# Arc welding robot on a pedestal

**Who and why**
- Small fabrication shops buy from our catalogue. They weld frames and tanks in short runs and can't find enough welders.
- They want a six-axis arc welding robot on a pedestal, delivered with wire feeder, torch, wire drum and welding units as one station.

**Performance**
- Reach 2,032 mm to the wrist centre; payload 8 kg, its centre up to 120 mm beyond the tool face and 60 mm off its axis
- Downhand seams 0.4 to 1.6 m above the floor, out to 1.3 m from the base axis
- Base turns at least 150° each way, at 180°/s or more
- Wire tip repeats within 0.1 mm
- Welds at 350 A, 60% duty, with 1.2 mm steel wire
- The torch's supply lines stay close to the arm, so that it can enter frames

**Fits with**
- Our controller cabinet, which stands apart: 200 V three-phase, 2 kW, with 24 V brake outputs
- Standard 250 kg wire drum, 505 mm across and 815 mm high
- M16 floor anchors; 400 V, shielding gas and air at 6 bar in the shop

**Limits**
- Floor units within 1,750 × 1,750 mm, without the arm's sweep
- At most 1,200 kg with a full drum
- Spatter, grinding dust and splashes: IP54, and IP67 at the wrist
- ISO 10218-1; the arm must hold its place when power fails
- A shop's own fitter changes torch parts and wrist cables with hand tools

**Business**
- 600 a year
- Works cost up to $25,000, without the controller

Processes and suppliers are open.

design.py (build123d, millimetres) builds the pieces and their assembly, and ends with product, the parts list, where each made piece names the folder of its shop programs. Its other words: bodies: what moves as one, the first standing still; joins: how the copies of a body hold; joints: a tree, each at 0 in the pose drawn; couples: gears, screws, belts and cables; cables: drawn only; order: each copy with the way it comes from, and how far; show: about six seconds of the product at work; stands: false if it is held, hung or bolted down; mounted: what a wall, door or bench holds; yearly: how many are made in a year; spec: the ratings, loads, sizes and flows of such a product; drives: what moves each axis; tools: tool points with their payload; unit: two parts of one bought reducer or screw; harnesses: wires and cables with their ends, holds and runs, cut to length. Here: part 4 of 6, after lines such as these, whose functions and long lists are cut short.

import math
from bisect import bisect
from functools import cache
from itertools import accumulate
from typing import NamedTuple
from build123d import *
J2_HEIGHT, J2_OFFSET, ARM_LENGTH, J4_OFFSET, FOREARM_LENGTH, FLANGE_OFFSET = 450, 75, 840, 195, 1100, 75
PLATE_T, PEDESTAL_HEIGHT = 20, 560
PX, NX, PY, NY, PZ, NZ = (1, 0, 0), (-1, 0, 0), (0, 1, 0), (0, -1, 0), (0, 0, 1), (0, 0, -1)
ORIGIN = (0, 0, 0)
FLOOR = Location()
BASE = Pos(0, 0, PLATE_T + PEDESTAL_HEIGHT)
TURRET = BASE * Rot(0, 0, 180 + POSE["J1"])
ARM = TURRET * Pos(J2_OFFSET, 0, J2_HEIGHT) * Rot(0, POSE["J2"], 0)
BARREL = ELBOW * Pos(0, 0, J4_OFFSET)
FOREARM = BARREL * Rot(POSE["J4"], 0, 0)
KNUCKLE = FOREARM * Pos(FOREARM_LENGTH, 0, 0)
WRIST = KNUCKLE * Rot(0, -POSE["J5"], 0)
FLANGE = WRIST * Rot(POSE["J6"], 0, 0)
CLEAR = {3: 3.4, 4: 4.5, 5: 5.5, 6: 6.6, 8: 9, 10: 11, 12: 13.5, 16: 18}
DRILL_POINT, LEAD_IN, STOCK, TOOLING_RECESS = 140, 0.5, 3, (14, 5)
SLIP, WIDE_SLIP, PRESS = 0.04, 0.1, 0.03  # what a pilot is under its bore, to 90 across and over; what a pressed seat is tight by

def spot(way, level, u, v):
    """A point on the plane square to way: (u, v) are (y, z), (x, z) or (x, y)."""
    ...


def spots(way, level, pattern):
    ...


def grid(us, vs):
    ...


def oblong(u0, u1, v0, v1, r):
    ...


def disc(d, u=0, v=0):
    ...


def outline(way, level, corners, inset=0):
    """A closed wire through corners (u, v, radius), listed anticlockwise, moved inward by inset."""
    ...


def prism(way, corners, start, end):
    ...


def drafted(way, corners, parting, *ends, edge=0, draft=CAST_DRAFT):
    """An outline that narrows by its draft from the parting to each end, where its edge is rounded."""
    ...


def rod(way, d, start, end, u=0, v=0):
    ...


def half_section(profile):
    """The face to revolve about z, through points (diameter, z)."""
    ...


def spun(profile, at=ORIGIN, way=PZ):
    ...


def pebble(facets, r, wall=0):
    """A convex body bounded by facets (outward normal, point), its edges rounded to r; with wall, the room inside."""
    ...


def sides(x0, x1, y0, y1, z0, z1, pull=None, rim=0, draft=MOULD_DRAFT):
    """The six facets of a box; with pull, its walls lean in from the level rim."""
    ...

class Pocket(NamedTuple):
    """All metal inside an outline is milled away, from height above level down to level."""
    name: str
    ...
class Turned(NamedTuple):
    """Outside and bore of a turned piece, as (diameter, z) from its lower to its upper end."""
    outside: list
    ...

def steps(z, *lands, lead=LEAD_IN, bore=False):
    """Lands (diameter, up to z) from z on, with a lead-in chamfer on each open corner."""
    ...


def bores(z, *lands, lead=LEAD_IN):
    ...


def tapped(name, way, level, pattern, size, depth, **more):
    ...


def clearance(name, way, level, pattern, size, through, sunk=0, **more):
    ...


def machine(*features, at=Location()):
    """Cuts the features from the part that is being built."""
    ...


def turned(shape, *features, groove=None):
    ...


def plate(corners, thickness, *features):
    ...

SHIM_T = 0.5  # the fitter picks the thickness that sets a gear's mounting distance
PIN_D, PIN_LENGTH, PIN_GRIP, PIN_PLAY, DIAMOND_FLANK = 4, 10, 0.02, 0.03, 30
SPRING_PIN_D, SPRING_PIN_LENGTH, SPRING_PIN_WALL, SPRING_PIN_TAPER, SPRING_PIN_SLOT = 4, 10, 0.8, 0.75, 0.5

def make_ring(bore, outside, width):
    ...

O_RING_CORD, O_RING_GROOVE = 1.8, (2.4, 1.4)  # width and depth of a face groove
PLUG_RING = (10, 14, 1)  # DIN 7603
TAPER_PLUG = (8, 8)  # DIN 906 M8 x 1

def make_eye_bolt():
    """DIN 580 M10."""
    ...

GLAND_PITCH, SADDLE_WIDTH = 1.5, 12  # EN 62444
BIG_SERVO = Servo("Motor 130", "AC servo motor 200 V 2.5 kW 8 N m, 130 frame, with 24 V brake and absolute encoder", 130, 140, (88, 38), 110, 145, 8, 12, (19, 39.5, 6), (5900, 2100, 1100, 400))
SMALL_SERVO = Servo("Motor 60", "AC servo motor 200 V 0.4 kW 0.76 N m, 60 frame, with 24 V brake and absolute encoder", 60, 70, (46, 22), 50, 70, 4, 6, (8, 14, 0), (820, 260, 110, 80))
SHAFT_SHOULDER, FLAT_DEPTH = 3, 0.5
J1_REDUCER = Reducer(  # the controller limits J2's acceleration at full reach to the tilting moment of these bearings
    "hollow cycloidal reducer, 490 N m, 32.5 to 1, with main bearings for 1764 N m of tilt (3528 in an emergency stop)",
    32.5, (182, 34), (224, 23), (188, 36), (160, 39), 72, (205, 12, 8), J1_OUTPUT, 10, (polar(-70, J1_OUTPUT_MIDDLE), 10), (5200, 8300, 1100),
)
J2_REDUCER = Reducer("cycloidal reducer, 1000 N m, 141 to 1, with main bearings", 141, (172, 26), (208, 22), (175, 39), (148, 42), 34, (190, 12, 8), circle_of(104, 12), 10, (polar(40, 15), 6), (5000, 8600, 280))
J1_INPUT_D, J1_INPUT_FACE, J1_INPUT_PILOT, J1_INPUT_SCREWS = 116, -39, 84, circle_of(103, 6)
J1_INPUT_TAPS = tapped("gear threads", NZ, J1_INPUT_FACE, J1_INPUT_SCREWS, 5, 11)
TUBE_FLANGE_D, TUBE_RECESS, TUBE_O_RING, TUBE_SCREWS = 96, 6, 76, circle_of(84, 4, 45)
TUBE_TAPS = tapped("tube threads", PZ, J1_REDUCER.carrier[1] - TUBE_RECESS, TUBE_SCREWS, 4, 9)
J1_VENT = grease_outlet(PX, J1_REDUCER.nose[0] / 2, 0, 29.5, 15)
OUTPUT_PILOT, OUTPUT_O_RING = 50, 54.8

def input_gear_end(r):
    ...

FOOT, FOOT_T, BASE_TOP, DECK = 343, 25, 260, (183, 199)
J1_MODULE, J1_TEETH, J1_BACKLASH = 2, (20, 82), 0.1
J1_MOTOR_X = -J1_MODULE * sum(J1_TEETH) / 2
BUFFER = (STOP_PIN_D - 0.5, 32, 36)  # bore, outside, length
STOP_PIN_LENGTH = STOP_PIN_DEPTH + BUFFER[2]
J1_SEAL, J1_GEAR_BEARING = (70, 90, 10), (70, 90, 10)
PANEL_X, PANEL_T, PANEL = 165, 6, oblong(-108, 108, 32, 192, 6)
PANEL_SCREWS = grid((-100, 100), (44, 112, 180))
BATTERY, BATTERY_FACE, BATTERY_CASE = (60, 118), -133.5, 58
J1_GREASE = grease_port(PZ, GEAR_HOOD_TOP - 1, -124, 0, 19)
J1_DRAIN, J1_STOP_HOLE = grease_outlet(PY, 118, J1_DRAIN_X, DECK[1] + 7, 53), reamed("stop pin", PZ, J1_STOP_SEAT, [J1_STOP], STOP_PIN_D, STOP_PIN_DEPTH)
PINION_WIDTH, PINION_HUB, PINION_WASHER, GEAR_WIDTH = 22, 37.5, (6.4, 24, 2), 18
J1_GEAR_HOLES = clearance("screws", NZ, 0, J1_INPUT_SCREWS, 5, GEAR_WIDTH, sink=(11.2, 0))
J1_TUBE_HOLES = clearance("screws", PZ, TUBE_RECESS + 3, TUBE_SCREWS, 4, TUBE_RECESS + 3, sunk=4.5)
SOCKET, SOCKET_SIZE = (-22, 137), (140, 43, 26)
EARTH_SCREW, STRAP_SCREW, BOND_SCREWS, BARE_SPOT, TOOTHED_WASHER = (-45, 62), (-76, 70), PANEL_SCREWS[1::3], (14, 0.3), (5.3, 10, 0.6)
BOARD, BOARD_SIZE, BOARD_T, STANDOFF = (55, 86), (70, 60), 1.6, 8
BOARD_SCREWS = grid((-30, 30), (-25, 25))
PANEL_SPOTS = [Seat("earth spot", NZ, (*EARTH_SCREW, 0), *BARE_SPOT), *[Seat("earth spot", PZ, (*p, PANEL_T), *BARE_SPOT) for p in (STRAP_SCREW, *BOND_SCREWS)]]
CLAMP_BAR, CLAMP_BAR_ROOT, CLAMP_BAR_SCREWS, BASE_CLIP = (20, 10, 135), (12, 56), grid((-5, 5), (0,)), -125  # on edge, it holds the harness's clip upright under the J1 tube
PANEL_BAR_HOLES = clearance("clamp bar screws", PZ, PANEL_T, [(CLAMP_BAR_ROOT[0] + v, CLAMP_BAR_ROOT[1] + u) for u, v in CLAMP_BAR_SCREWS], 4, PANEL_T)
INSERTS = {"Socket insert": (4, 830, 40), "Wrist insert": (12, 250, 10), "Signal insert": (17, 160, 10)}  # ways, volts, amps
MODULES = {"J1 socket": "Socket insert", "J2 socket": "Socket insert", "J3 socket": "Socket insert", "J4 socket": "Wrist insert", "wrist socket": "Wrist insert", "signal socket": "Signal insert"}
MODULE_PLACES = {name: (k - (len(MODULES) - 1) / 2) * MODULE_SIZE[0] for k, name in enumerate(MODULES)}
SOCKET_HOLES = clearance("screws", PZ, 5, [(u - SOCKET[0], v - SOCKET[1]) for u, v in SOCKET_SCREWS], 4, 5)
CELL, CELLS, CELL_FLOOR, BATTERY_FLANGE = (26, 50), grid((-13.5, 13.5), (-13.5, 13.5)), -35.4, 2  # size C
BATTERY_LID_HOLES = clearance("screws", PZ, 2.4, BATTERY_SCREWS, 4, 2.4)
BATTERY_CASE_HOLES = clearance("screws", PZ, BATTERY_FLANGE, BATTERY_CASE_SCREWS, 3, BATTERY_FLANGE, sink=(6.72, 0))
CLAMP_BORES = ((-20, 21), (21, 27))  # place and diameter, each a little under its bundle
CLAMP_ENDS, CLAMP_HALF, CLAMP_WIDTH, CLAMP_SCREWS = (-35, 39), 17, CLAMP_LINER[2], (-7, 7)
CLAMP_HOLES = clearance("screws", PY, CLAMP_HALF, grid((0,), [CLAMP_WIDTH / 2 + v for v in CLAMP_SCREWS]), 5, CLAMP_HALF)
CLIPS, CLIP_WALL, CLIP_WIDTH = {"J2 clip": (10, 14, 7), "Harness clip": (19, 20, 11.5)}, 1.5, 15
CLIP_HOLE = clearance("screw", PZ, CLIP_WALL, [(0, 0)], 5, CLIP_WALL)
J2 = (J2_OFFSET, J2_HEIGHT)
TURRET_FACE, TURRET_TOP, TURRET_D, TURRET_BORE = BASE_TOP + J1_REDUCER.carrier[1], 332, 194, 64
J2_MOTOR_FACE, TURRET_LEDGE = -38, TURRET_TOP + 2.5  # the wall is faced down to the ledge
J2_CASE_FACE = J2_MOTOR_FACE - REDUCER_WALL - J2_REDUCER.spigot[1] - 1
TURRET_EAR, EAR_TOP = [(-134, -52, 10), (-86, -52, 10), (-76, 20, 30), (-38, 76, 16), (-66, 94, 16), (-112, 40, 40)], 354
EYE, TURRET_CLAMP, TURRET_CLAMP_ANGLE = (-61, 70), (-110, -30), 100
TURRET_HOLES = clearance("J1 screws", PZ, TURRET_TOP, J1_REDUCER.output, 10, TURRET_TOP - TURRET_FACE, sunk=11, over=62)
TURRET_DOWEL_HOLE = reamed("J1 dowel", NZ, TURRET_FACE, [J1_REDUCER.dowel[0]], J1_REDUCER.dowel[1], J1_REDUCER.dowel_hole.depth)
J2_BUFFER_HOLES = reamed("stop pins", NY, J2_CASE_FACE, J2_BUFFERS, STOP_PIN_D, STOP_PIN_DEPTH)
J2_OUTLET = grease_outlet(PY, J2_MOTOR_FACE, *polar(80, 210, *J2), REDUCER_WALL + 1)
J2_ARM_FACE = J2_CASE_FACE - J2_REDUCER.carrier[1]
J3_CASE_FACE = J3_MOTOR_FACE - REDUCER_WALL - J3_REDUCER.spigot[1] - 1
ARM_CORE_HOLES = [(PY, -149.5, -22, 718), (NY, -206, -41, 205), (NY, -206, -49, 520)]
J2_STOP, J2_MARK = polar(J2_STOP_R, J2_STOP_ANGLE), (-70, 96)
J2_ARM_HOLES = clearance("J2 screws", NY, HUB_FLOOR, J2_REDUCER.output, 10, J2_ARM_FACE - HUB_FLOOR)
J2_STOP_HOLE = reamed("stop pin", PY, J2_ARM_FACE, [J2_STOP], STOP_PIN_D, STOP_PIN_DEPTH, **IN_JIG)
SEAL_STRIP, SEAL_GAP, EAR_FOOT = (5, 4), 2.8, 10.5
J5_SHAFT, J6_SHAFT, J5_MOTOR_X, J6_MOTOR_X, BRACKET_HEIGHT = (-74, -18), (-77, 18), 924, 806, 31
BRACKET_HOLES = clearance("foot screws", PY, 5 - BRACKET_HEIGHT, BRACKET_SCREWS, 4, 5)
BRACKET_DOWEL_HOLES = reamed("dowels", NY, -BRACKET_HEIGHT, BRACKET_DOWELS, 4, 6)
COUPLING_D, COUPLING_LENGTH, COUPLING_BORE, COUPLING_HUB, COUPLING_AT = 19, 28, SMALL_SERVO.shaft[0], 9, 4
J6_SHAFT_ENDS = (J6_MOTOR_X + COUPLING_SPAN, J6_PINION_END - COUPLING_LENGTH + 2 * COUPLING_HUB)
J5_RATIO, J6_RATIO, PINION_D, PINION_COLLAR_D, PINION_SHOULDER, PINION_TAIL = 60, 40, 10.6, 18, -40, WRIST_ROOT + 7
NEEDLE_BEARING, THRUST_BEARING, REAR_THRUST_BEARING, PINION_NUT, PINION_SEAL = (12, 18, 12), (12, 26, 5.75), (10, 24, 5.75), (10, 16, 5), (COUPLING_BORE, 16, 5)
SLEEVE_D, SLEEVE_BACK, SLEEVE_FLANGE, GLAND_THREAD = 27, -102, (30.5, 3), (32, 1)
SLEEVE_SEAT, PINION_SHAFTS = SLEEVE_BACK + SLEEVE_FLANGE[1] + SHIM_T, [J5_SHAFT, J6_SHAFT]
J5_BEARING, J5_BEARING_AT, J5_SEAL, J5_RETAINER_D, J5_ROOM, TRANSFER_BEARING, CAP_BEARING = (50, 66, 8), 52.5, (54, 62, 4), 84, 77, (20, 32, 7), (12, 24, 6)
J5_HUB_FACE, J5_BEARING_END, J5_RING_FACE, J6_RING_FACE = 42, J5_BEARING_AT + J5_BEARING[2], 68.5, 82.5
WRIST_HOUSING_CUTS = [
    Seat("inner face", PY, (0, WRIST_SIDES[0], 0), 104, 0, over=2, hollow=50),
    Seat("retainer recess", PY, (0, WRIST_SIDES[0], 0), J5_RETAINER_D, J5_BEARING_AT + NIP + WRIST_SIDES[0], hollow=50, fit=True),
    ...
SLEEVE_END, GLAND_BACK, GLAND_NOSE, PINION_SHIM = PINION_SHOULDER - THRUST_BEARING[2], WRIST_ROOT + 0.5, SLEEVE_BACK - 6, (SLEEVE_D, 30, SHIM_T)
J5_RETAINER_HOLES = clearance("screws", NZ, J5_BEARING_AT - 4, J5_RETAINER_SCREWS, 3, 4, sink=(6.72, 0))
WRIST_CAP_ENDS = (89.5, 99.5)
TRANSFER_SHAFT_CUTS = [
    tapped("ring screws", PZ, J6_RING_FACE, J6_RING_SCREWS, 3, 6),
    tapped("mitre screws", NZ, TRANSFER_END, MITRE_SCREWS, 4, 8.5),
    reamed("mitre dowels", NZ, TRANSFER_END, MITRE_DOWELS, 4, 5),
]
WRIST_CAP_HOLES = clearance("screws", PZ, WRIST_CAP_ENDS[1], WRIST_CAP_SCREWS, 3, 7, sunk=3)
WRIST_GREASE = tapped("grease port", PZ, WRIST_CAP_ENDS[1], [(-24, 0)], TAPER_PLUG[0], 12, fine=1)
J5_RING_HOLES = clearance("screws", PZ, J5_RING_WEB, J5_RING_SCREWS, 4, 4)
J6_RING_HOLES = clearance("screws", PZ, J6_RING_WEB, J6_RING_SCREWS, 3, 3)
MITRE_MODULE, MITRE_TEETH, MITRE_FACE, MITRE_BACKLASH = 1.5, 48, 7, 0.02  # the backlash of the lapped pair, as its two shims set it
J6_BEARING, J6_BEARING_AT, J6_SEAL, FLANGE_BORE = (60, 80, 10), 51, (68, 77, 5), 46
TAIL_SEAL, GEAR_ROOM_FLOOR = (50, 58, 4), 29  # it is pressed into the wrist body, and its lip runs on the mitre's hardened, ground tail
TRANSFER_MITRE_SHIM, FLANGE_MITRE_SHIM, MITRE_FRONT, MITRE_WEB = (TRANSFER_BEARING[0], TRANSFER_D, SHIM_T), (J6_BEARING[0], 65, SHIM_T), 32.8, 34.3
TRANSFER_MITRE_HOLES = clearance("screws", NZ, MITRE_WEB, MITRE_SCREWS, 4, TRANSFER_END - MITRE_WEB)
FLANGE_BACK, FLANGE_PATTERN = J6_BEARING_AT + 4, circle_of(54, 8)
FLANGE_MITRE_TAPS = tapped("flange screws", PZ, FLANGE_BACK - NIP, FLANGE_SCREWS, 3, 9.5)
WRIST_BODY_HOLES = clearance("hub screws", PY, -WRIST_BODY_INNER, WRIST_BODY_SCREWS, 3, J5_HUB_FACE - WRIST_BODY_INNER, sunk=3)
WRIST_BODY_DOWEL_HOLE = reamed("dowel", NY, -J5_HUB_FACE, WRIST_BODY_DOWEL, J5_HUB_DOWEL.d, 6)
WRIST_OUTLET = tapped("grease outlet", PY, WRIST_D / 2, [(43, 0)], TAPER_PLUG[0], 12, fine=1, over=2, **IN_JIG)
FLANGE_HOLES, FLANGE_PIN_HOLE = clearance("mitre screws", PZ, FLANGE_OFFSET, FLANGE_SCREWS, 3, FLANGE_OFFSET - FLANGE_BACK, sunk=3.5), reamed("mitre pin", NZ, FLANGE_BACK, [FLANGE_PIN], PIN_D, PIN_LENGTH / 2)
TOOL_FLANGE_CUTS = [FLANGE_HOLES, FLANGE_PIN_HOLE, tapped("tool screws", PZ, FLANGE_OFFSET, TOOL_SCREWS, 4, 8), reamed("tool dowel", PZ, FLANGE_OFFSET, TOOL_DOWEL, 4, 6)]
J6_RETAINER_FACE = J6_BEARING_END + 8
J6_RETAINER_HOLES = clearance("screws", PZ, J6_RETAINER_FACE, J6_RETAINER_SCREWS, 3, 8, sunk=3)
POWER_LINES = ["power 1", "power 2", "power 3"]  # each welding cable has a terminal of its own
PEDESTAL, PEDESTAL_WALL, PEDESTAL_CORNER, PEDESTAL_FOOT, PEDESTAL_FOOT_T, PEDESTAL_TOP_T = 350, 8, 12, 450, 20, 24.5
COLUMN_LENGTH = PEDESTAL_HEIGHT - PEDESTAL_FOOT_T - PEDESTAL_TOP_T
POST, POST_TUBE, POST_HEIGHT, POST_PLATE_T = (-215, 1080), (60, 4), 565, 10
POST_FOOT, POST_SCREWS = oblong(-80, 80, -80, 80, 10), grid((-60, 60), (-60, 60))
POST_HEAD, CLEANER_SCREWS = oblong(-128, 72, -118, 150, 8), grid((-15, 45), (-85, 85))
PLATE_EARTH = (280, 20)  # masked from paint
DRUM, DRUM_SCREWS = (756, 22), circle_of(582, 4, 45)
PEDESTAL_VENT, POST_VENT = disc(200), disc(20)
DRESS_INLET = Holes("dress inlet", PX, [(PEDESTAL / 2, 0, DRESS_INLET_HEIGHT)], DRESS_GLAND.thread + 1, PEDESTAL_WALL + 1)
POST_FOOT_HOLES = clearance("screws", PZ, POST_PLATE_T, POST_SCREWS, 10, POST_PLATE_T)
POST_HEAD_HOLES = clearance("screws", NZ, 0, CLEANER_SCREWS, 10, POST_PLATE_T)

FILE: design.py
def square_tube(side, wall, corner, length):
    with BuildPart() as tube:
        with BuildSketch():
            RectangleRounded(side, side, corner)
            RectangleRounded(side - 2 * wall, side - 2 * wall, corner - wall, mode=Mode.SUBTRACT)
        extrude(amount=length)
    return tube.part


def make_pedestal_column():
    with BuildPart() as column:
        add(square_tube(PEDESTAL, PEDESTAL_WALL, PEDESTAL_CORNER, COLUMN_LENGTH))
        machine(DRESS_INLET)
    return column.part


def make_post_tube():
    return square_tube(*POST_TUBE, 2 * POST_TUBE[1], POST_HEIGHT - 2 * POST_PLATE_T)


def make_post_foot():
    return plate(POST_FOOT, POST_PLATE_T, POST_FOOT_HOLES, Pocket("vent", PZ, 0, POST_VENT, POST_PLATE_T))


def make_post_head():
    return plate(POST_HEAD, POST_PLATE_T, POST_HEAD_HOLES)


DUCT, DUCT_SIZE, DUCT_T, DUCT_LIP = (374, -130), (144, 88, 980), 2, (67, 6)  # the lip's half width, and how far it overhangs the end


def duct_outline(inset=0):
    half, high = DUCT_SIZE[0] / 2 - inset, DUCT_SIZE[1] - inset
    return [(-half, 0, 0), (half, 0, 0), (half, high, 2 * DUCT_T - inset), (-half, high, 2 * DUCT_T - inset)]


def make_cable_duct():
    with BuildPart() as duct:
        add(prism(PY, duct_outline(), 0, DUCT_SIZE[2]))
        add(prism(PY, duct_outline(DUCT_T), 0, DUCT_SIZE[2]), mode=Mode.SUBTRACT)
        add(prism(PZ, oblong(-DUCT_LIP[0], DUCT_LIP[0], -DUCT_LIP[1], 0, 0), DUCT_SIZE[1] - DUCT_T, DUCT_SIZE[1]))
    return duct.part


DUCT_END = oblong(-DUCT_SIZE[0] / 2, DUCT_SIZE[0] / 2, 0, DUCT_SIZE[1] - DUCT_T, 0)


def make_duct_end():
    return plate(DUCT_END, DUCT_T)


# ---------------------------------------------------------------- wire drum
DRUM_D, DRUM_HEIGHT = 505, 815
DRUM_RING = (552, 4, 46)  # outside, thickness, height
DRUM_FOOT_D, DRUM_FOOT_BORE, DRUM_FOOT_T = 606, 536, 4
DRUM_FOOT_HOLES = clearance("screws", PZ, DRUM_FOOT_T, DRUM_SCREWS, 8, DRUM_FOOT_T)
HOOD_T, HOOD_HEIGHT, HOOD_SKIRT, HOOD_TOP_D, OUTLET_SPIGOT = 1, 302, 12, 92, 30
HOOD_BORE = DRUM_D + 10
HOOD_MANDREL = [(0, 0, 0), (HOOD_TOP_D / 2, 0, 6), (DRUM_D / 2 - 8, HOOD_HEIGHT, 3), (HOOD_BORE / 2, HOOD_HEIGHT, 3), (HOOD_BORE / 2, HOOD_HEIGHT + HOOD_SKIRT, 0)]
OUTLET_HEIGHT, OUTLET_FOOT, OUTLET_BORE = 190, -4, 20
OUTLET = Turned(steps(OUTLET_FOOT, (OUTLET_SPIGOT, 0), (40, 110), (26, OUTLET_HEIGHT), lead=1), bores(OUTLET_FOOT, (OUTLET_BORE, OUTLET_HEIGHT)))
# The wire is live. Its plastic conduit runs right through the outlet, in a bush at each end; the lower one takes the wire in well below the hood
CONDUIT_D, OUTLET_BUSH_HEAD, OUTLET_BUSH_SPIGOT = 11, 30, 16
OUTLET_BUSH = Turned(
    steps(-OUTLET_BUSH_SPIGOT, (OUTLET_BORE + 3 * PRESS, 0), (26, OUTLET_BUSH_HEAD)),
    [(CONDUIT_D + 1, -OUTLET_BUSH_SPIGOT), (CONDUIT_D, LEAD_IN - OUTLET_BUSH_SPIGOT), (CONDUIT_D, OUTLET_BUSH_HEAD - 12), (CONDUIT_D + 3, OUTLET_BUSH_HEAD - 5), (2 * CONDUIT_D, OUTLET_BUSH_HEAD)],
)


def make_drum_ring():
    outside, t, high = DRUM_RING
    return make_ring(outside - 2 * t, outside, high)


def make_drum_ring_foot():
    return plate(disc(DRUM_FOOT_D), DRUM_FOOT_T, DRUM_FOOT_HOLES, Pocket("bore", PZ, 0, disc(DRUM_FOOT_BORE), DRUM_FOOT_T))


def make_wire_drum():
    with BuildPart() as drum:
        revolve(half_section([(0, 0), (DRUM_D, 0), (DRUM_D, DRUM_HEIGHT), (DRUM_D - 10, DRUM_HEIGHT), (DRUM_D - 10, 10), (310, 10), (310, 740), (302, 740), (302, 10), (0, 10)]), Axis.Z)
    return drum.part


def make_wire_coil():
    return turned(Turned([(DRUM_D - 10, 10), (DRUM_D - 10, 520)], [(310, 10), (310, 520)]))


def make_drum_chime():
    """The steel rim, with its two lifting handles."""
    with BuildPart() as chime:
        revolve(half_section([(DRUM_D, -46), (DRUM_D + 4, -46), (DRUM_D + 11, -40), (DRUM_D + 11, -34), (DRUM_D + 3, -28), (DRUM_D + 3, -HOOD_SKIRT), (HOOD_BORE - 1, -HOOD_SKIRT), (HOOD_BORE - 1, -3), (DRUM_D + 3, 0), (DRUM_D, 0)]), Axis.Z)
        with PolarLocations(DRUM_D / 2, 2):
            add(prism(PX, oblong(-32, 32, -118, -42, 5), 0, 3))
            add(rod(PY, 12, -28, 28, 7, -92))
            add(prism(PX, oblong(-48, 48, -96, -48, 16), 4, 10) - prism(PX, oblong(-42, 42, -90, -54, 10), 4, 10))
    return chime.part

def make_clamp_band():
    """The drum's own lever ring: it closes over the hood's rim and under the chime's bead."""
    inside, lip, t = HOOD_BORE + 2 * HOOD_T, DRUM_D + 3.5, 0.7
    with BuildPart() as band:
        revolve(half_section([(lip, -HOOD_SKIRT - t), (inside + 2 * t, -HOOD_SKIRT - t), (inside + 2 * t, HOOD_T + t), (lip, HOOD_T + t)]), Axis.Z)
        lever = oblong(inside / 2 - 10, inside / 2 + 4, -45, 45, 3)
        extrude(Face(outline(PZ, -HOOD_SKIRT, lever), [outline(PZ, -HOOD_SKIRT, lever, t)]), HOOD_SKIRT, dir=PZ)
        add(rod(PZ, inside, -HOOD_SKIRT, HOOD_T), mode=Mode.SUBTRACT)
    return band.part


def make_drum_hood():
    """Inside of its top on z = 0; it is fitted the other way up."""
    slope = math.atan2(HOOD_HEIGHT, HOOD_MANDREL[2][0] - HOOD_MANDREL[1][0])
    shift, hole = HOOD_T * math.tan(slope / 2), OUTLET_SPIGOT / 2 + 0.5
    _, (r1, _, a), (r2, z2, b), (r3, _, c), (_, z4, _) = HOOD_MANDREL
    outside = [(hole, -HOOD_T, 0), (r1 + shift, -HOOD_T, a + HOOD_T), (r2 + shift, z2 - HOOD_T, b - HOOD_T), (r3 + HOOD_T, z2 - HOOD_T, c + HOOD_T), (r3 + HOOD_T, z4, 0)]
    with BuildPart() as hood:
        revolve(Face(outline(PY, 0, outside + HOOD_MANDREL[:0:-1] + [(hole, 0, 0)])), Axis.Z)
    return hood.part


def make_wire_outlet():
    return turned(OUTLET)


def make_outlet_bush():
    return turned(OUTLET_BUSH)


# ---------------------------------------------------------------- welding units, on the plate
COOLER = (-300, 230, 315, 600, 42, 492)
COOLER_PORTS, COOLER_SPARE_PORT, COOLER_SEAM = {"feed": (338, 372), "return": (338, 414)}, (338, 330), 396
COOLER_SCREWS = [(x, z) for inset, z in ((15, 222), (28, 54)) for x in (COOLER[0] + inset, COOLER[1] - inset)]
SOURCE_Y, SOURCE_BACK, SOURCE_TOP = (640, 890), 270, 608
SOURCE_SIDE = [(-372, 60, 10), (SOURCE_BACK, 60, 10), (SOURCE_BACK, SOURCE_TOP, 20), (-328, SOURCE_TOP, 30), (-398, 352, 10), (-372, 325, 6)]
SOURCE_PORTS = {
    **dict(zip(POWER_LINES, grid((670, 705, 740), (200,)))), "control": (740, 260), "gas": (690, 300), "work": (830, 200),
    "mains": (850, 480), "gas supply": (850, 300), "link": (850, 390), "cooler": (680, 440),
}
COOLER_MAINS, COOLER_SWITCH, SOURCE_KNOBS, SOURCE_KNOB_X = (550, 400), (570, 432), grid((730, 800), (505,)), -362  # the mains inlet
REGULATOR, CLEANER_SOCKET = (90, -80, 262), (-80, 32)
CLEANER_TAPS = tapped("feet", NZ, 0, CLEANER_SCREWS, 10, 18)
SOURCE_SCREWS, SOURCE_EYES, CLEANER_SIDE_SCREWS = grid((-220, -30, 160), (560,)), (-275, 225), grid((-18,), (70, 167, 264))


def side_screws(pattern, y0, y1):
    """The pan heads on both sides of a bought unit's case."""
    head = [(0, -1), (9, -1), (9, 1.2), (6, 2.6), (3, 2.6), (1, 1), (0, 1)]
    return [spun(head, p, way) for way, y in ((NY, y0), (PY, y1)) for p in spots(PY, y, pattern)]


def make_cooler_case():
    x0, x1, y0, y1, z0, z1 = COOLER
    with BuildPart() as case:
        add(prism(PX, [(y0, z0, 2), (y1, z0, 2), (y1, z1 - 30, 8), (y1 - 30, z1, 8), (y0 + 30, z1, 8), (y0, z1 - 30, 8)], x0, x1))
        add(prism(PX, oblong(y0 + 8, y1 - 8, z0, z1 - 36, 0), x0, x0 + 10), mode=Mode.SUBTRACT)
        add([prism(PX, oblong(y - 1, y + 1, COOLER_SEAM - 1, COOLER_SEAM + 1, 0), x0, x1) for y in (y0, y1)], mode=Mode.SUBTRACT)
        add(side_screws(COOLER_SCREWS, y0, y1))
        add(rod(PX, 20, x1, x1 + 14, *COOLER_MAINS))
    return case.part


def make_cooler_chassis():
    """Front panel with its louvres and hose couplings, floor and feet."""
    x0, x1, y0, y1, z0, z1 = COOLER
    with BuildPart() as chassis:
        add(prism(PX, oblong(y0 + 8, y1 - 8, z0 - 4, z1 - 36, 0), x0 + 2, x0 + 10))
        add(prism(PZ, oblong(x0 + 2, x1, y0 + 4, y1 - 4, 0), z0 - 4, z0))
        add([rod(PZ, 36, PLATE_T, z0 - 4, *p) for p in grid((x0 + 35, x1 - 35), (y0 + 30, y1 - 30))])
        add([rod(PX, 18, x0 - 24, x0 + 2, *p) for p in (*COOLER_PORTS.values(), COOLER_SPARE_PORT)])
        add([prism(PX, oblong(y0 + 40, y1 - 40, z, z + 8, 3), x0, x0 + 7) for z in range(80, 250, 20)], mode=Mode.SUBTRACT)
    return chassis.part


def make_cooler_switch():
    with BuildPart() as switch:
        add(drafted(PZ, oblong(-11, 11, -15, 15, 3), 0, 9, edge=1.5, draft=5))
    return switch.part


def make_cooler_handle():
    """Carrying handle and filler cap on their common foot."""
    with BuildPart() as handle:
        add(prism(PX, [(-75, 0, 0), (75, 0, 0), (60, 48, 20), (-60, 48, 20)], -12, 12))
        add(prism(PX, [(-55, 4, 0), (55, 4, 0), (46, 34, 12), (-46, 34, 12)], -12, 12), mode=Mode.SUBTRACT)
        add(prism(PZ, oblong(-14, 85, -100, -40, 10), 0, 3))
        add(drafted(PZ, disc(54, 52, -70), 3, 32, edge=4))
    return handle.part


def source_trim():
    return prism(PY, [(-420, 345, 0), (-350, 345, 0), (-296, 552, 14), (SOURCE_BACK + 9, 552, 0), (SOURCE_BACK + 9, 620, 0), (-420, 620, 0)], SOURCE_Y[0] - 1, SOURCE_Y[1] + 1)


def source_panel():
    return prism(PX, oblong(SOURCE_Y[0] + 28, SOURCE_Y[1] - 28, 372, 575, 12), -420, -290)


def make_source_case():
    with BuildPart() as case:
        add(prism(PY, SOURCE_SIDE, *SOURCE_Y))
        add(source_trim() - source_panel(), mode=Mode.SUBTRACT)
        add([rod(PZ, 50, PLATE_T, 60, *p) for p in grid((-320, SOURCE_BACK - 50), (SOURCE_Y[0] + 35, SOURCE_Y[1] - 35))])
        add([rod(PX, 28, SOURCE_BACK, SOURCE_BACK + 14, *p) for p in SOURCE_PORTS.values()])
        add([rod(PX, 22, SOURCE_KNOB_X, -340, *p) for p in SOURCE_KNOBS])
        add(prism(PY, [(-392, 400, 0), (-383, 400, 0), (-364, 470, 0), (-373, 470, 0)], SOURCE_Y[0] + 45, SOURCE_Y[1] - 45), mode=Mode.SUBTRACT)  # the key panel
        add([prism(PX, oblong(SOURCE_Y[0] + 35, SOURCE_Y[1] - 35, z, z + 10, 4), -380, -366) for z in range(110, 300, 26)], mode=Mode.SUBTRACT)
    return case.part


def make_source_knob():
    return turned(Turned(steps(0, (30, 16), lead=1.5)))


def make_source_lid():
    eye = make_eye_bolt()
    with BuildPart() as lid:
        add(prism(PY, SOURCE_SIDE, *SOURCE_Y))
        add(source_trim() - source_panel(), mode=Mode.INTERSECT)
        add(side_screws(SOURCE_SCREWS, *SOURCE_Y))
        with Locations(*[(x, sum(SOURCE_Y) / 2, SOURCE_TOP) for x in SOURCE_EYES]):
            add(eye)
    return lid.part


def make_torch_cleaner():
    with BuildPart() as cleaner:
        add(prism(PY, [(-33, 0, 0), (65, 0, 0), (65, 315, 6), (35, 345, 6), (-33, 345, 4)], -110, 110))
        add(pebble(sides(-118, -25, -113, 113, 68, 290), 5))
        add(prism(PX, oblong(-85, 85, 124, 234, 3), -118, -116.5), mode=Mode.SUBTRACT)  # the front's inset plate
        add(side_screws(CLEANER_SIDE_SCREWS, -110, 110))
        add([prism(PY, oblong(-2, 30, 66, 104, 3), -112, -110), rod(PY, 22, -124, -112, 14, 82)])  # the switch
        add(rod(PX, 16, 65, 73, *CLEANER_SOCKET))
        machine(CLEANER_TAPS)
    return cleaner.part


def make_cleaner_regulator():
    """The air filter and regulator on the cleaner's back, with its knob, bowl, gauge and inlet."""
    x, y, z = REGULATOR
    with BuildPart() as regulator:
        add(prism(PZ, oblong(x - 25, x + 20, y - 20, y + 20, 4), z - 18, z + 18))
        add(spun([(0, -70), (20, -70), (32, -58), (32, -18), (24, -18), (24, 24), (30, 24), (28, 44), (0, 44)], REGULATOR))
        add([rod(PY, 34, y - 34, y - 20, x, z), rod(PX, 14, x + 20, x + 36, y, z), rod(PZ, 16, z - 22, z + 9, x + 36, y)])
    return regulator.part


def make_cleaner_head():
    """The nozzle clamp over the reamer, and the wire cutter."""
    with BuildPart() as head:
        add(prism(PZ, oblong(-105, -33, -85, 90, 4), 290, 304))
        add([prism(PZ, oblong(-100, -33, v0, v1, 4), 304, 342) for v0, v1 in ((-80, -5), (25, 85))])
        add(rod(PZ, 28, 296, 342, -70, -42), mode=Mode.SUBTRACT)
    return head.part


# ---------------------------------------------------------------- where each copy sits, in the order of assembly
# Screws are of class 12.9 and go in with threadlocker, but for the earth screws; the flat joints of the gear rooms are closed with flange sealant
PLACES, BODIES, JOINS, BOUGHT = {}, {"station": []}, [], {}


def facing(at, way, x=None):
    return Plane(at, x_dir=x, z_dir=way).location


def point(frame, *at):
    return [round(v, 4) for v in (frame * Pos(*at)).position]


def heading(frame, way):
    return [round(v, 7) for v in (frame * Pos(*way)).position - frame.position]


def place(piece, body, *places, **bought):
    """Adds copies of a piece to a body and gives their names."""
    known = PLACES.setdefault(piece, [])
    names = [f"{piece}-{len(known) + k + 1}" for k in range(len(places))]
    known += places
    BODIES.setdefault(body, []).extend(names)
    if bought:
        BOUGHT[piece] = bought
    return names


def put(names, frame, way, travel):
    return {"put": names, "from": heading(frame, way), "travel": travel}


def fit(piece, body, places, way=PZ, travel=150, join=None, **bought):
    """A step: the copies come from way, in their own frame; join is (how, to which copy)."""
    places = places if isinstance(places, list) else [places]
    names = place(piece, body, *places, **bought)
    JOINS.extend([name, join[1], join[0]] for name in names if join)
    return put(names, places[0], way, travel)


def group(name, steps, frame, *moves):
    """Built aside, then brought in; the moves lead from its place outward."""
    return [{"group": name, "steps": steps}, {"put": [f"@{name}"], "path": [heading(frame, move) for move in moves]}]


SCREW_STANDARDS = {"Cap": "ISO4762", "Button": "ISO7380", "Countersunk": "ISO10642"}


def screws_at(body, places, size, length, head="Cap", reach=10):
    return fit(f"{head} screw M{size}x{length}", body, places, PZ, length + reach, bought=f"{SCREW_STANDARDS[head]} M{size}x{length}")


def screws(body, frame, holes, length, head="Cap", reach=10):
    size = next(size for size, d in CLEAR.items() if d == holes.d)
    return screws_at(body, [frame * facing(p, holes.way) * Pos(0, 0, -holes.sink[1] if holes.sink else 0) for p in holes.points], size, length, head, reach)


def dowels(body, frame, holes, length, into):
    places = [frame * facing(p, holes.way) * Pos(0, 0, -length / 2) for p in holes.points]
    return fit(f"Dowel {holes.d}x{length}", body, places, PZ, length + 5, ("press", into), bought=f"ISO2338 {holes.d}x{length}")


def locating_pin(body, frame, holes, into, centre=None, length=PIN_LENGTH):
    """In the last of the holes. Where the mate is centred already, about centre, the head is a diamond, and its lands stand square to the line from there."""
    at, d = holes.points[-1], holes.d
    piece, head, across = ("Diamond pin", "diamond", Vector(at) - Vector(centre)) if centre else ("Locating pin", "round", None)
    bought = f"locating pin {d} p6 x {length}, hardened and ground steel, {head} head {d - PIN_PLAY:g}"
    return fit(f"{piece} {d}x{length}", body, frame * facing(at, holes.way, across), PZ, length + 5, ("press", into), bought=bought, finish="steel", grams=round(d * d * length / 175, 1))


def pin_pair(body, frame, holes, into, length=PIN_LENGTH):
    first = holes.points[0]
    return [locating_pin(body, frame, holes._replace(points=[first]), into, None, length), locating_pin(body, frame, holes, into, first, length)]


def spring_pins(body, frame, holes, into):
    """Each has its slot in the line of the force that a torque puts on it, where it is stiffest."""
    middle = sum(map(Vector, holes.points), Vector()) / len(holes.points)
    places = [frame * facing(p, holes.way, Vector(p) - middle) for p in holes.points]
    bought = f"slotted spring pin ISO 8752 {SPRING_PIN_D} x {SPRING_PIN_LENGTH}, heavy duty, spring steel, 11.24 kN in double shear"
    return fit("Spring pin", body, places, PZ, SPRING_PIN_LENGTH + 5, ("press", into), bought=bought, finish="blackened steel", grams=0.6)


def threads(*taps):
    return [{"male": False, "d": t.d, "pitch": t.pitch, "from": list(p), "to": list(Vector(p) - Vector(t.way) * t.depth)} for t in taps for p in t.points]


def thread(male, d, pitch, z0, z1):
    return {"male": male, "d": d, "pitch": pitch, "from": [0, 0, z0], "to": [0, 0, z1]}


def o_ring(name, body, at, mean, way=PZ):
    """In a face groove that is cut from z = 0 of at, against way."""
    return fit(f"{name} O-ring", body, at * Pos(0, 0, -way[2] * O_RING_GROOVE[1] / 2), way, 60, bought=f"ORING {mean - O_RING_CORD:g}x{O_RING_CORD}")


def seal(name, size, body, at, way, into):
    return fit(name, body, at, way, 100, ("press", into), bought="rotary shaft seal {} x {} x {}, NBR".format(*size), material="rubber NBR", finish="black rubber", grams=round(size[1] * size[2] / 25))


def bearing(name, bought, outer, inner, at, way, travel, pressed_on=None, pressed_in=None, grams=None):
    shares = (("outer", outer, 0.72), ("inner", inner, 0.28))
    rings = [place(f"{name} {ring} ring", body, at, bought=bought, finish="steel", **({"grams": round(grams * share)} if grams else {}))[0] for ring, body, share in shares]
    JOINS.extend([ring, seat, "press"] for ring, seat in zip(rings, (pressed_in, pressed_on)) if seat)
    return put(rings, at, way, travel)


def grease_plug(body, frame, port):
    at = frame * facing(port.points[0], port.way)
    return [
        fit("Plug ring", body, at, PZ, 80, bought="flat sealing ring DIN 7603 10 x 14 x 1, copper, for M10", finish="copper", grams=0.7),
        fit("Grease plug", body, at * up(PLUG_RING[2]), PZ, 80, bought="screw plug DIN908 M10x1, steel, hexagon socket 5", finish="zinc steel", grams=7, threads=[thread(True, 10, 1, 0, -8)]),
    ]


def taper_plug(body, frame, port):
    at = frame * facing(port.points[0], port.way) * up(-LEAD_IN)
    return fit("Taper plug", body, at, PZ, 20, bought="taper screw plug DIN906 M8x1, steel, hexagon socket 4", finish="blackened steel", grams=2.5, threads=[thread(True, TAPER_PLUG[0], 1, 0, -TAPER_PLUG[1])])


def shim_ring(name, size, body, at, way, travel=40):
    bore, outside, thickness = size
    return fit(name, body, at, way, travel, bought=f"shim ring {bore} x {outside} x {thickness}, steel, from a graded set", finish="steel", grams=round((outside**2 - bore**2) * thickness / 160, 1))


def stops(body, frame, holes, into, piece="Stop pin", length=STOP_PIN_LENGTH, buffer="Stop buffer", size=BUFFER):
    """A pin in each hole, and a buffer on each pin."""
    order = []
    for p in holes.points:
        at = frame * facing(p, holes.way) * up(length - holes.depth)
        pin = fit(piece, body, at, PZ, 60, ("press", into))
        order += [pin, fit(buffer, body, at * up(-size[2]), PZ, 50, ("press", pin["put"][0]), bought="polyurethane buffer bush {} x {} x {}, 92 Shore A".format(*size), material="TPU", finish="black plastic", grams=22)]
    return order


def cable_gland(name, g, body, at):
    bought = f"brass cable gland M{g.thread} x {GLAND_PITCH}, with a slit multi-hole seal and a two-screw strain relief saddle"
    return fit(name, body, at, PZ, 40, bought=bought, finish="steel", grams=5 * g.thread, threads=[thread(True, g.thread, GLAND_PITCH, 0, -g.length)])


def servo(m, body, axis, at, rotor=None, sealed=True):
    """Steps that set out a motor, with the O-ring on its flange."""
    finishes = ("black paint", "steel", "steel", RED_PLASTIC)
    parts = zip(("stator", "rotor", "brake", "encoder"), (body, f"{axis} motor", body, body), (at, rotor or at, at, at), finishes, m.grams, ([], m.end_taps, [], []))
    names = [place(f"{m.piece} {part}", on, where, bought=m.name, finish=finish, grams=grams, threads=threads(*taps))[0] for part, on, where, finish, grams, taps in parts]
    MOTORS[axis] = (m, at, names)
    return [{"put": names}, *([o_ring(f"Motor {m.frame}", body, at, m.pilot + 4)] if sealed else [])]


def reducer(axis, r, bodies, places):
    taps = (J1_VENT[1:], [r.taps, TUBE_TAPS], [J1_INPUT_TAPS]) if r is J1_REDUCER else ([], [r.taps])
    parts = zip(("case", "carrier", "input"), bodies, places, ("black paint", "steel", "steel"), r.grams, taps)
    names = [place(f"{axis} reducer {part}", on, at, bought=r.name, finish=finish, grams=grams, threads=threads(*t))[0] for part, on, at, finish, grams, t in parts]
    dowel = [] if r is J1_REDUCER else [locating_pin(bodies[1], places[1], r.dowel_hole, names[1], (0, 0, r.carrier[1]), r.dowel_length)]
    return [{"put": names}, o_ring(f"{axis} reducer", bodies[0], places[0], r.spigot[0] + 3, NZ), *dowel]


def geared_motor(axis, m, r, body, at):
    """The reducer's input gear goes in on the motor's shaft."""
    return group(f"{axis} motor", [
        *servo(m, body, axis, at),
        fit(f"{axis} reducer input", f"{axis} motor", at, PZ, 50, bought=r.name, finish="steel", grams=r.grams[2]),
        screws_at(f"{axis} motor", at * up(input_gear_end(r)), m.shaft[2], 50),
    ], at, (0, 0, -200))


def hypoid(ratio, d, grams):
    return {"bought": f"hypoid reducer set, {ratio} to 1, ring {d}, hardened and lapped as a pair", "finish": "steel", "grams": grams}


def clamp(name, body, at):
    lower, upper = (at * Rot(angle, 0, 0) * up(-CLAMP_WIDTH / 2) for angle in (180, 0))
    first, second = fit("Clamp half", body, lower, NY, 60), fit("Clamp half", body, upper, PY, 60)
    liner = {"put": place("Clamp liner", body, upper * Pos(CLAMP_BORES[0][0], 0), bought="rubber strip 26 x 2", **RUBBER), "in_place": "wound"}
    CLAMPS[name] = (at, [liner["put"][0], second["put"][0]])
    return [first, liner, second, screws(body, upper, CLAMP_HOLES, 45)]


def p_clip(name, body, at):
    bought = f"rubber-lined P-clip DIN 3016, {CLIPS[name][0]} x {CLIP_WIDTH}, for M5"
    return [fit(name, body, at, PZ, 30, bought=bought, finish="black rubber", grams=CLIPS[name][0] / 2), screws(body, at, CLIP_HOLE, 8, "Button")]


def unit(name, body, parts, travel=300, rests_on=None):
    """A bought unit, set down in one step: its parts are (piece, places, finish, grams, tapped holes)."""
    names = [n for piece, at, finish, grams, *taps in parts for n in place(piece, body, *(at if isinstance(at, list) else [at]), bought=name, finish=finish, grams=grams, threads=threads(*taps))]
    JOINS.extend([[names[0], rests_on, "rests"]] if rests_on else [])
    return put(names, parts[0][1], PZ, travel)


def up(z):
    return Pos(0, 0, z)


MOTORS, CLAMPS = {}, {}
RUBBER = {"material": "rubber NBR", "finish": "black rubber", "grams": 6}
SPONGE = {"bought": "self-adhesive sealing strip {} x {}, closed-cell EPDM sponge, cut from the roll".format(*SEAL_STRIP), "material": "foam", "finish": "black rubber", "grams": 2}
YELLOW, AMBER, BLACK, GREY, RED, RED_PLASTIC = "#f4d312 paint", "#f7b500 paint", "#1d1d20 paint", "#86827f paint", "#cc1a22 paint", "#c8201a plastic"
ALONG_X, ALONG_NY, FLIP = facing(ORIGIN, PX, PY), facing(ORIGIN, NY, PX), Rot(0, 180, 0)

J1_MOTOR_AT, J1_AT = BASE * Pos(J1_MOTOR_X, 0, DECK[0]) * Rot(0, 0, 90), BASE * up(BASE_TOP)
J1_ROTOR_AT, J1_GEAR_AT, J1_TUBE_AT = J1_MOTOR_AT * Rot(0, 0, 180 / J1_TEETH[0]), J1_AT * up(J1_INPUT_FACE - GEAR_WIDTH), TURRET * up(TURRET_FACE - TUBE_RECESS)
PANEL_AT, BATTERY_AT = BASE * facing((PANEL_X, 0, 0), PX, PY), BASE * facing(spot(PY, BATTERY_FACE, *BATTERY), NY, PX)
SOCKET_AT, CLAMP_BAR_AT, BOARD_AT = PANEL_AT * Pos(*SOCKET, PANEL_T), PANEL_AT * Pos(*CLAMP_BAR_ROOT) * Rot(0, 0, 90), PANEL_AT * Pos(*BOARD, -STANDOFF) * FLIP
MODULES_AT, CONNECTOR = {name: SOCKET_AT * Pos(u, 0, 0) for name, u in MODULE_PLACES.items()}, "#9a9da0 paint"
CELLS_AT = [BATTERY_AT * Pos(u, v, CELL_FLOOR) * (up(CELL[1]) * FLIP if u * v < 0 else Location()) for u, v in CELLS]
PLATE_EARTH_AT = FLOOR * Pos(*PLATE_EARTH, PLATE_T + TOOTHED_WASHER[2])
EARTH_AT, STRAP_AT, *BONDS_AT = (PANEL_AT * facing(seat.at, seat.way) * up(TOOTHED_WASHER[2] - seat.depth) for seat in PANEL_SPOTS)


def earth_screws(places, length, ring=1):
    """Each goes in dry, on a toothed washer; ring is the thickness of the wire's terminal between the two."""
    washers = fit("Toothed washer", "station", [at * up(-TOOTHED_WASHER[2]) for at in places], PZ, 20, bought="toothed lock washer DIN 6797 A 5.3, for M5, zinc-plated", finish="zinc steel", grams=0.2)
    return [washers, screws_at("station", [at * up(ring) for at in places], 5, length)]


BASE_STEPS = [
    fit("Base", "station", BASE),
    seal("J1 seal", J1_SEAL, "station", BASE * up(DECK[1] - J1_SEAL[2]), PZ, "Base-1"),
    *group("J1 reducer", [
        *reducer("J1", J1_REDUCER, ("station", "turret", "J1 input"), (J1_AT, TURRET * up(BASE_TOP), J1_AT)),
        o_ring("Cable tube", "turret", J1_TUBE_AT, TUBE_O_RING),
        fit("J1 cable tube", "turret", J1_TUBE_AT),
        screws("turret", J1_TUBE_AT, J1_TUBE_HOLES, 12),
        *group("centre gear", [  # it goes onto the tube by its bearing's inner ring, with the tube's flange on the anvil
            fit("J1 centre gear", "J1 input", J1_GEAR_AT),
            bearing("Centre gear bearing", "ball bearing 6814 C3, 70 x 90 x 10", "J1 input", "turret", J1_GEAR_AT, NZ, 40, "J1 cable tube-1", "J1 centre gear-1", grams=134),
        ], J1_GEAR_AT, (0, 0, -60)),
        screws("J1 input", J1_GEAR_AT, J1_GEAR_HOLES, 25, "Countersunk"),
    ], BASE, (0, 0, 150)),
    screws("station", J1_AT, J1_REDUCER.holes, 30),
    *group("J1 motor", [
        *servo(BIG_SERVO, "station", "J1", J1_MOTOR_AT, J1_ROTOR_AT),
        fit("J1 pinion", "J1 motor", J1_ROTOR_AT * up(SHAFT_SHOULDER), PZ, 50),
        fit("Pinion washer", "J1 motor", J1_ROTOR_AT * up(SHAFT_SHOULDER + PINION_HUB), bought="washer 6.4 x 24 x 2, steel", finish="steel", grams=6.5),
        screws_at("J1 motor", J1_ROTOR_AT * up(SHAFT_SHOULDER + PINION_HUB + PINION_WASHER[2]), 6, 12),
    ], BASE, (0, 0, -23), (7, 0, 0), (0, 0, -240)),
    screws("station", J1_MOTOR_AT, BIG_SERVO.holes, 20, reach=DECK[0]),
    *grease_plug("station", BASE, J1_GREASE),
    taper_plug("station", BASE, J1_DRAIN[1]),
    taper_plug("station", J1_AT, J1_VENT[1]),
    *stops("station", BASE, J1_STOP_HOLE, "Base-1"),
    fit("Battery case", "station", BATTERY_AT, bought="battery holder for 4 C cells, 6 V, with leads", finish="black plastic", grams=60),
    screws("station", BATTERY_AT, BATTERY_CASE_HOLES, 10, "Countersunk"),
    fit("Cell", "station", CELLS_AT, bought="alkaline cell LR14, 1.5 V", finish="steel", grams=66),
    *group("battery lid", [
        fit("Battery lid", "station", BATTERY_AT * up(BATTERY_FLANGE)),
        fit("Cell bridge", "station", [BATTERY_AT * Pos(u, 0, CELL_FLOOR + CELL[1]) for u, _ in CELLS[::2]], NZ, 30, ("glue", "Battery lid-1"), bought="twin battery contact for C cells, nickel-plated", finish="steel", grams=2),
    ], BATTERY_AT, (0, 0, 40)),
    screws("station", BATTERY_AT * up(BATTERY_FLANGE), BATTERY_LID_HOLES, 12),
]
# The panel goes on, on flange sealant, after the cables are laid: it is wired and its clip closed outside the base, before the clamps above.
PANEL_STEPS = [
    *group("connector panel", [
        fit("Connector panel", "station", PANEL_AT),
        *group("socket", [
            fit("Base socket", "station", SOCKET_AT, bought="heavy-duty bulkhead housing 24 B, with two levers and a snap-in frame for six modules", finish=CONNECTOR, grams=330),
            *[
                fit(name, "station", MODULES_AT[module], NZ, 30, ("snap", "Base socket-1"), bought="snap-in crimp module, {} ways, {} V {} A".format(*INSERTS[name]), finish="grey plastic", grams=20)
                for module, name in MODULES.items()
            ],
        ], SOCKET_AT, (0, 0, 30)),
        screws("station", SOCKET_AT, SOCKET_HOLES, 10),
        *earth_screws([EARTH_AT], 6),
        fit("Standoff", "station", [BOARD_AT * Pos(*p, -STANDOFF) for p in BOARD_SCREWS], PZ, 20, bought="brass pillar M3 x 8, male-female", finish="brass", grams=2, threads=[thread(True, 3, 0.5, 0, -6), thread(False, 3, 0.5, STANDOFF, 2)]),
        fit("Backup board", "station", BOARD_AT),
        screws_at("station", [BOARD_AT * Pos(*p, BOARD_T) for p in BOARD_SCREWS], 3, 6),
        fit("Clamp bar", "station", CLAMP_BAR_AT, NZ, 20),
        screws("station", PANEL_AT, PANEL_BAR_HOLES, 16),
        *p_clip("Harness clip", "station", CLAMP_BAR_AT * facing((0, CLAMP_BAR[1] / 2, BASE_CLIP), PY, NZ)),
    ], BASE, (140, 0, 0)),
    screws_at("station", [PANEL_AT * Pos(*p, PANEL_T) for p in PANEL_SCREWS if p not in BOND_SCREWS], 5, 16),
    *earth_screws(BONDS_AT, 16, ring=0),
    *earth_screws([STRAP_AT], 10),
    *earth_screws([PLATE_EARTH_AT], 10),
]

J2_AT, J2_MOTOR_AT = TURRET * facing(spot(PY, J2_CASE_FACE, *J2), NY, PX), TURRET * facing(spot(PY, J2_MOTOR_FACE, *J2), NY, NX)
J2_OUTPUT_AT, J3_OUTPUT_AT = (ARM * facing(at, NY, PX) for at in ((0, J2_CASE_FACE, 0), (0, J3_CASE_FACE, ARM_LENGTH)))

SHOULDER_STEPS = [
    *group("turret", [  # the J1 reducer's case hides its carrier's back, so the dowel is pressed in here; the turret's screws draw it into the carrier
        fit("Turret", "turret", TURRET),
        dowels("turret", TURRET, TURRET_DOWEL_HOLE, J1_REDUCER.dowel_length, "Turret-1"),
    ], TURRET, (0, 0, 150)),
    screws("turret", TURRET, TURRET_HOLES, 40),
    fit("Eye bolt", "turret", TURRET * Pos(*EYE, EAR_TOP) * Rot(0, 0, 45), bought="eye bolt DIN580 M10, 230 kg, steel C15E, zinc-plated", finish="zinc steel", grams=93, threads=[thread(True, 10, 1.5, 0, -17)]),
    *group("J2 reducer", reducer("J2", J2_REDUCER, ("turret", "lower arm"), (J2_AT, J2_OUTPUT_AT)), J2_AT, (0, 0, 150)),
    screws("turret", J2_AT, J2_REDUCER.holes, 30),
    *geared_motor("J2", BIG_SERVO, J2_REDUCER, "turret", J2_MOTOR_AT),
    screws("turret", J2_MOTOR_AT, BIG_SERVO.holes, 20),
    o_ring("Output", "lower arm", J2_OUTPUT_AT * up(J2_REDUCER.carrier[1]), OUTPUT_O_RING),
    *stops("turret", TURRET, J2_BUFFER_HOLES, "Turret-1"),
    taper_plug("turret", TURRET, J2_OUTLET[1]),
    *group("lower arm", [
        fit("Lower arm", "lower arm", ARM),
        *[fit("End cap", "lower arm", ARM * facing((x, level, z), way), PZ, 40, ("press", "Lower arm-1"), bought="rubber-coated end cap 52 x 7", material="rubber NBR", finish="black plastic", grams=22) for way, level, x, z in ARM_CORE_HOLES],
        *stops("lower arm", ARM, J2_STOP_HOLE, "Lower arm-1"),
        screws_at("lower arm", ARM * facing(spot(PY, J2_ARM_FACE, *J2_MARK), PY), 8, 12, "Button"),
    ], ARM, (0, -150, 0)),
    screws("lower arm", ARM, J2_ARM_HOLES, 40),
]

J5_FIXED, J5_AT, J6_FIXED, J6_AT = KNUCKLE * ALONG_NY, WRIST * ALONG_NY, WRIST * ALONG_X, FLANGE * ALONG_X


def thrust_bearing(name, size, kilonewtons, body, at, way, travel):
    data = {"bought": "needle thrust bearing AXK{}{} with washers LS and AS, {:g} wide, ".format(*size) + f"{kilonewtons} kN", "finish": "steel"}
    return put([*place(f"{name} shaft washer", body, at, **data, grams=11), *place(f"{name} housing washer", "forearm", at, **data, grams=3)], at, way, travel)


def pinion_cartridge(axis, shaft, data):
    """Needles carry the pinion; two thrust bearings, set by a pair of nuts, hold it against the sleeve's ends. All four run in the gears' grease."""
    at, body, behind = KNUCKLE * facing((0, *shaft), PX, NY), f"{axis} motor", SLEEVE_BACK - REAR_THRUST_BEARING[2]
    sleeve, gland = fit("Pinion sleeve", "forearm", at), fit("Pinion gland", "forearm", at, NZ, 60)
    needles = {"bought": "drawn cup needle bearing HK1212, 12 x 18 x 12, open", "finish": "steel", "grams": 9}
    return [
        shim_ring("Pinion shim", PINION_SHIM, "forearm", at * up(SLEEVE_SEAT - SHIM_T), NZ),
        *group(f"{axis} pinion", [
            fit(f"{axis} hypoid pinion", body, at, **data, threads=[thread(True, PINION_NUT[0], 0.75, PINION_TAIL, behind + 1.5)]),
            thrust_bearing("Thrust", THRUST_BEARING, 9.9, body, at * up(PINION_SHOULDER) * FLIP, PZ, 130),
            *group(f"{axis} sleeve", [
                sleeve,
                *[fit("Needle bearing", "forearm", at * up(z), way, 20, ("press", sleeve["put"][0]), **needles) for z, way in ((SLEEVE_BACK + 1, NZ), (SLEEVE_END - NEEDLE_BEARING[2] - 0.5, PZ))],
            ], at, (0, 0, -130)),
            thrust_bearing("Rear thrust", REAR_THRUST_BEARING, 9.2, body, at * up(behind), NZ, 60),
            *[fit("Pinion nut", body, at * up(behind - k * PINION_NUT[2]), NZ, 55, bought="ISO4035 M10x0.75") for k in (1, 2)],
        ], at, (0, 0, -130)),
        gland,
        seal("Pinion seal", PINION_SEAL, "forearm", at * up(GLAND_BACK), NZ, gland["put"][0]),
    ]


MITRE_GEAR = f"mitre gear of a hardened and lapped pair, module {MITRE_MODULE}, {MITRE_TEETH} teeth, backlash {MITRE_BACKLASH}"
WRIST_STEPS = [
    fit("Wrist housing", "forearm", KNUCKLE),
    *pin_pair("forearm", KNUCKLE, WRIST_HOUSING_CUTS[-1], "Wrist housing-1", length=12),
    bearing("J5 bearing", "crossed roller bearing 50 x 66 x 8, 5.1 kN", "forearm", "wrist", J5_FIXED * up(J5_BEARING_AT), NZ, 30, grams=80),
    fit("J5 retainer", "forearm", J5_FIXED, NZ),
    screws("forearm", J5_FIXED, J5_RETAINER_HOLES, 10, "Countersunk"),
    seal("J5 seal", J5_SEAL, "forearm", J5_FIXED * up(J5_BEARING_AT - J5_SEAL[2]), NZ, "J5 retainer-1"),
    *group("J5 hub", [
        fit("J5 hub", "wrist", J5_AT, NZ),
        dowels("wrist", WRIST, WRIST_BODY_DOWEL_HOLE._replace(way=PY), 10, "J5 hub-1"),
    ], J5_AT, (0, 0, -150)),
    bearing("Transfer bearing", "BEARING 6804", "wrist", "transfer shaft", J5_AT * up(J5_HUB_FACE), PZ, 70),
    fit("Transfer lock ring", "wrist", J5_AT),
    fit("J5 shim", "wrist", J5_AT * up(J5_BEARING_END)),
    fit("J5 hypoid ring", "wrist", J5_AT, **hypoid(J5_RATIO, 74, 150)),
    screws("wrist", J5_AT, J5_RING_HOLES, 12),
    *pinion_cartridge("J5", J5_SHAFT, hypoid(J5_RATIO, 74, 95)),
    *pinion_cartridge("J6", J6_SHAFT, hypoid(J6_RATIO, 62, 100)),
    *group("transfer shaft", [
        fit("Transfer shaft", "transfer shaft", J5_AT),
        spring_pins("transfer shaft", J5_AT, TRANSFER_SHAFT_CUTS[-1], "Transfer shaft-1"),
    ], J5_AT, (0, 0, 150)),
    fit("J6 shim", "transfer shaft", J5_AT * up(J6_RING_FACE)),
    fit("J6 hypoid ring", "transfer shaft", J5_AT, **hypoid(J6_RATIO, 62, 110)),
    screws("transfer shaft", J5_AT, J6_RING_HOLES, 8),
    bearing("Cap bearing", "BEARING 6901", "forearm", "transfer shaft", J5_FIXED * up(WRIST_CAP_ENDS[0]), PZ, 20, "Transfer shaft-1"),
    fit("Wrist cap", "forearm", J5_FIXED),
    screws("forearm", J5_FIXED, WRIST_CAP_HOLES, 10),
    taper_plug("forearm", J5_FIXED, WRIST_GREASE),
    shim_ring("Transfer mitre shim", TRANSFER_MITRE_SHIM, "transfer shaft", J5_AT * up(J5_HUB_FACE - SHIM_T), NZ),
    fit("Transfer mitre", "transfer shaft", J5_AT, NZ, bought=f"{MITRE_GEAR}, pilot bore 20", finish="steel", grams=165),
    screws("transfer shaft", J5_AT, TRANSFER_MITRE_HOLES, 12),
    fit("Wrist body", "wrist", WRIST, PY),
    screws("wrist", WRIST, WRIST_BODY_HOLES, 20),
    taper_plug("wrist", WRIST, WRIST_OUTLET),
    seal("Mitre seal", TAIL_SEAL, "wrist", J6_FIXED * up(GEAR_ROOM_FLOOR - TAIL_SEAL[2]), PZ, "Wrist body-1"),
    *group("flange", [
        fit("Tool flange", "flange", J6_AT),
        locating_pin("flange", J6_AT, TOOL_FLANGE_CUTS[-1], "Tool flange-1", centre=(0, 0, FLANGE_OFFSET), length=12),
        locating_pin("flange", J6_AT, FLANGE_PIN_HOLE, "Tool flange-1", centre=(0, 0, FLANGE_BACK)),
        bearing("J6 bearing", "crossed roller bearing 60 x 80 x 10, 8 kN", "wrist", "flange", J6_FIXED * up(J6_BEARING_AT), NZ, 50, "Tool flange-1", grams=140),
        shim_ring("Flange mitre shim", FLANGE_MITRE_SHIM, "flange", J6_AT * up(J6_BEARING_AT - SHIM_T), NZ),
        fit("Flange mitre", "flange", J6_AT, NZ, 40, bought=f"{MITRE_GEAR}, hollow, spigot 60, tail {TAIL_SEAL[0]} plunge-ground", finish="steel", grams=290, threads=threads(FLANGE_MITRE_TAPS)),
        screws("flange", J6_AT, FLANGE_HOLES, 25),
    ], J6_AT, (0, 0, 60)),
    fit("J6 retainer", "wrist", J6_FIXED),
    screws("wrist", J6_FIXED, J6_RETAINER_HOLES, 10),
    seal("J6 seal", J6_SEAL, "wrist", J6_FIXED * up(J6_RETAINER_FACE) * FLIP, NZ, "J6 retainer-1"),
]


def coupling(body, at, *shafts):
    step = fit("Coupling", body, at, bought="bellows coupling with two clamp hubs, 19 x 28, bores 8 and 8, 2 N m (4 peak), free of backlash", finish="aluminium", grams=16)
    JOINS.extend([step["put"][0], shaft, "clamp"] for shaft in shafts)
    return step


def wrist_drive(axis, x, shaft, driven, *slant):
    """A motor on its bracket, with a coupling on its shaft, is let into the box, pushed forward, pinned and screwed down."""
    motor, bracket, rotor = (FOREARM * facing((x, *shaft), PX, way) for way in (NZ, PZ, NY))
    return [
        *group(f"{axis} drive", [
            *servo(SMALL_SERVO, "forearm", axis, motor, rotor, sealed=False),
            fit("Motor bracket", "forearm", bracket),
            screws("forearm", motor, SMALL_SERVO.holes, 12),
            coupling(f"{axis} motor", rotor * up(COUPLING_AT), MOTORS[axis][2][1], driven),
        ], FOREARM, (-COUPLING_HUB - 2, 0, 0), *slant, (0, -90, 0)),
        spring_pins("forearm", bracket, BRACKET_DOWEL_HOLES._replace(way=PY), "Forearm-1") | {"travel": 70},
        screws("forearm", bracket, BRACKET_HOLES, 12),
    ]


J4_FIXED, J4_AT = BARREL * ALONG_X, FOREARM * ALONG_X
J6_SHAFT_AT = FOREARM * facing((J6_SHAFT_ENDS[0], *J6_SHAFT), PX, NY)
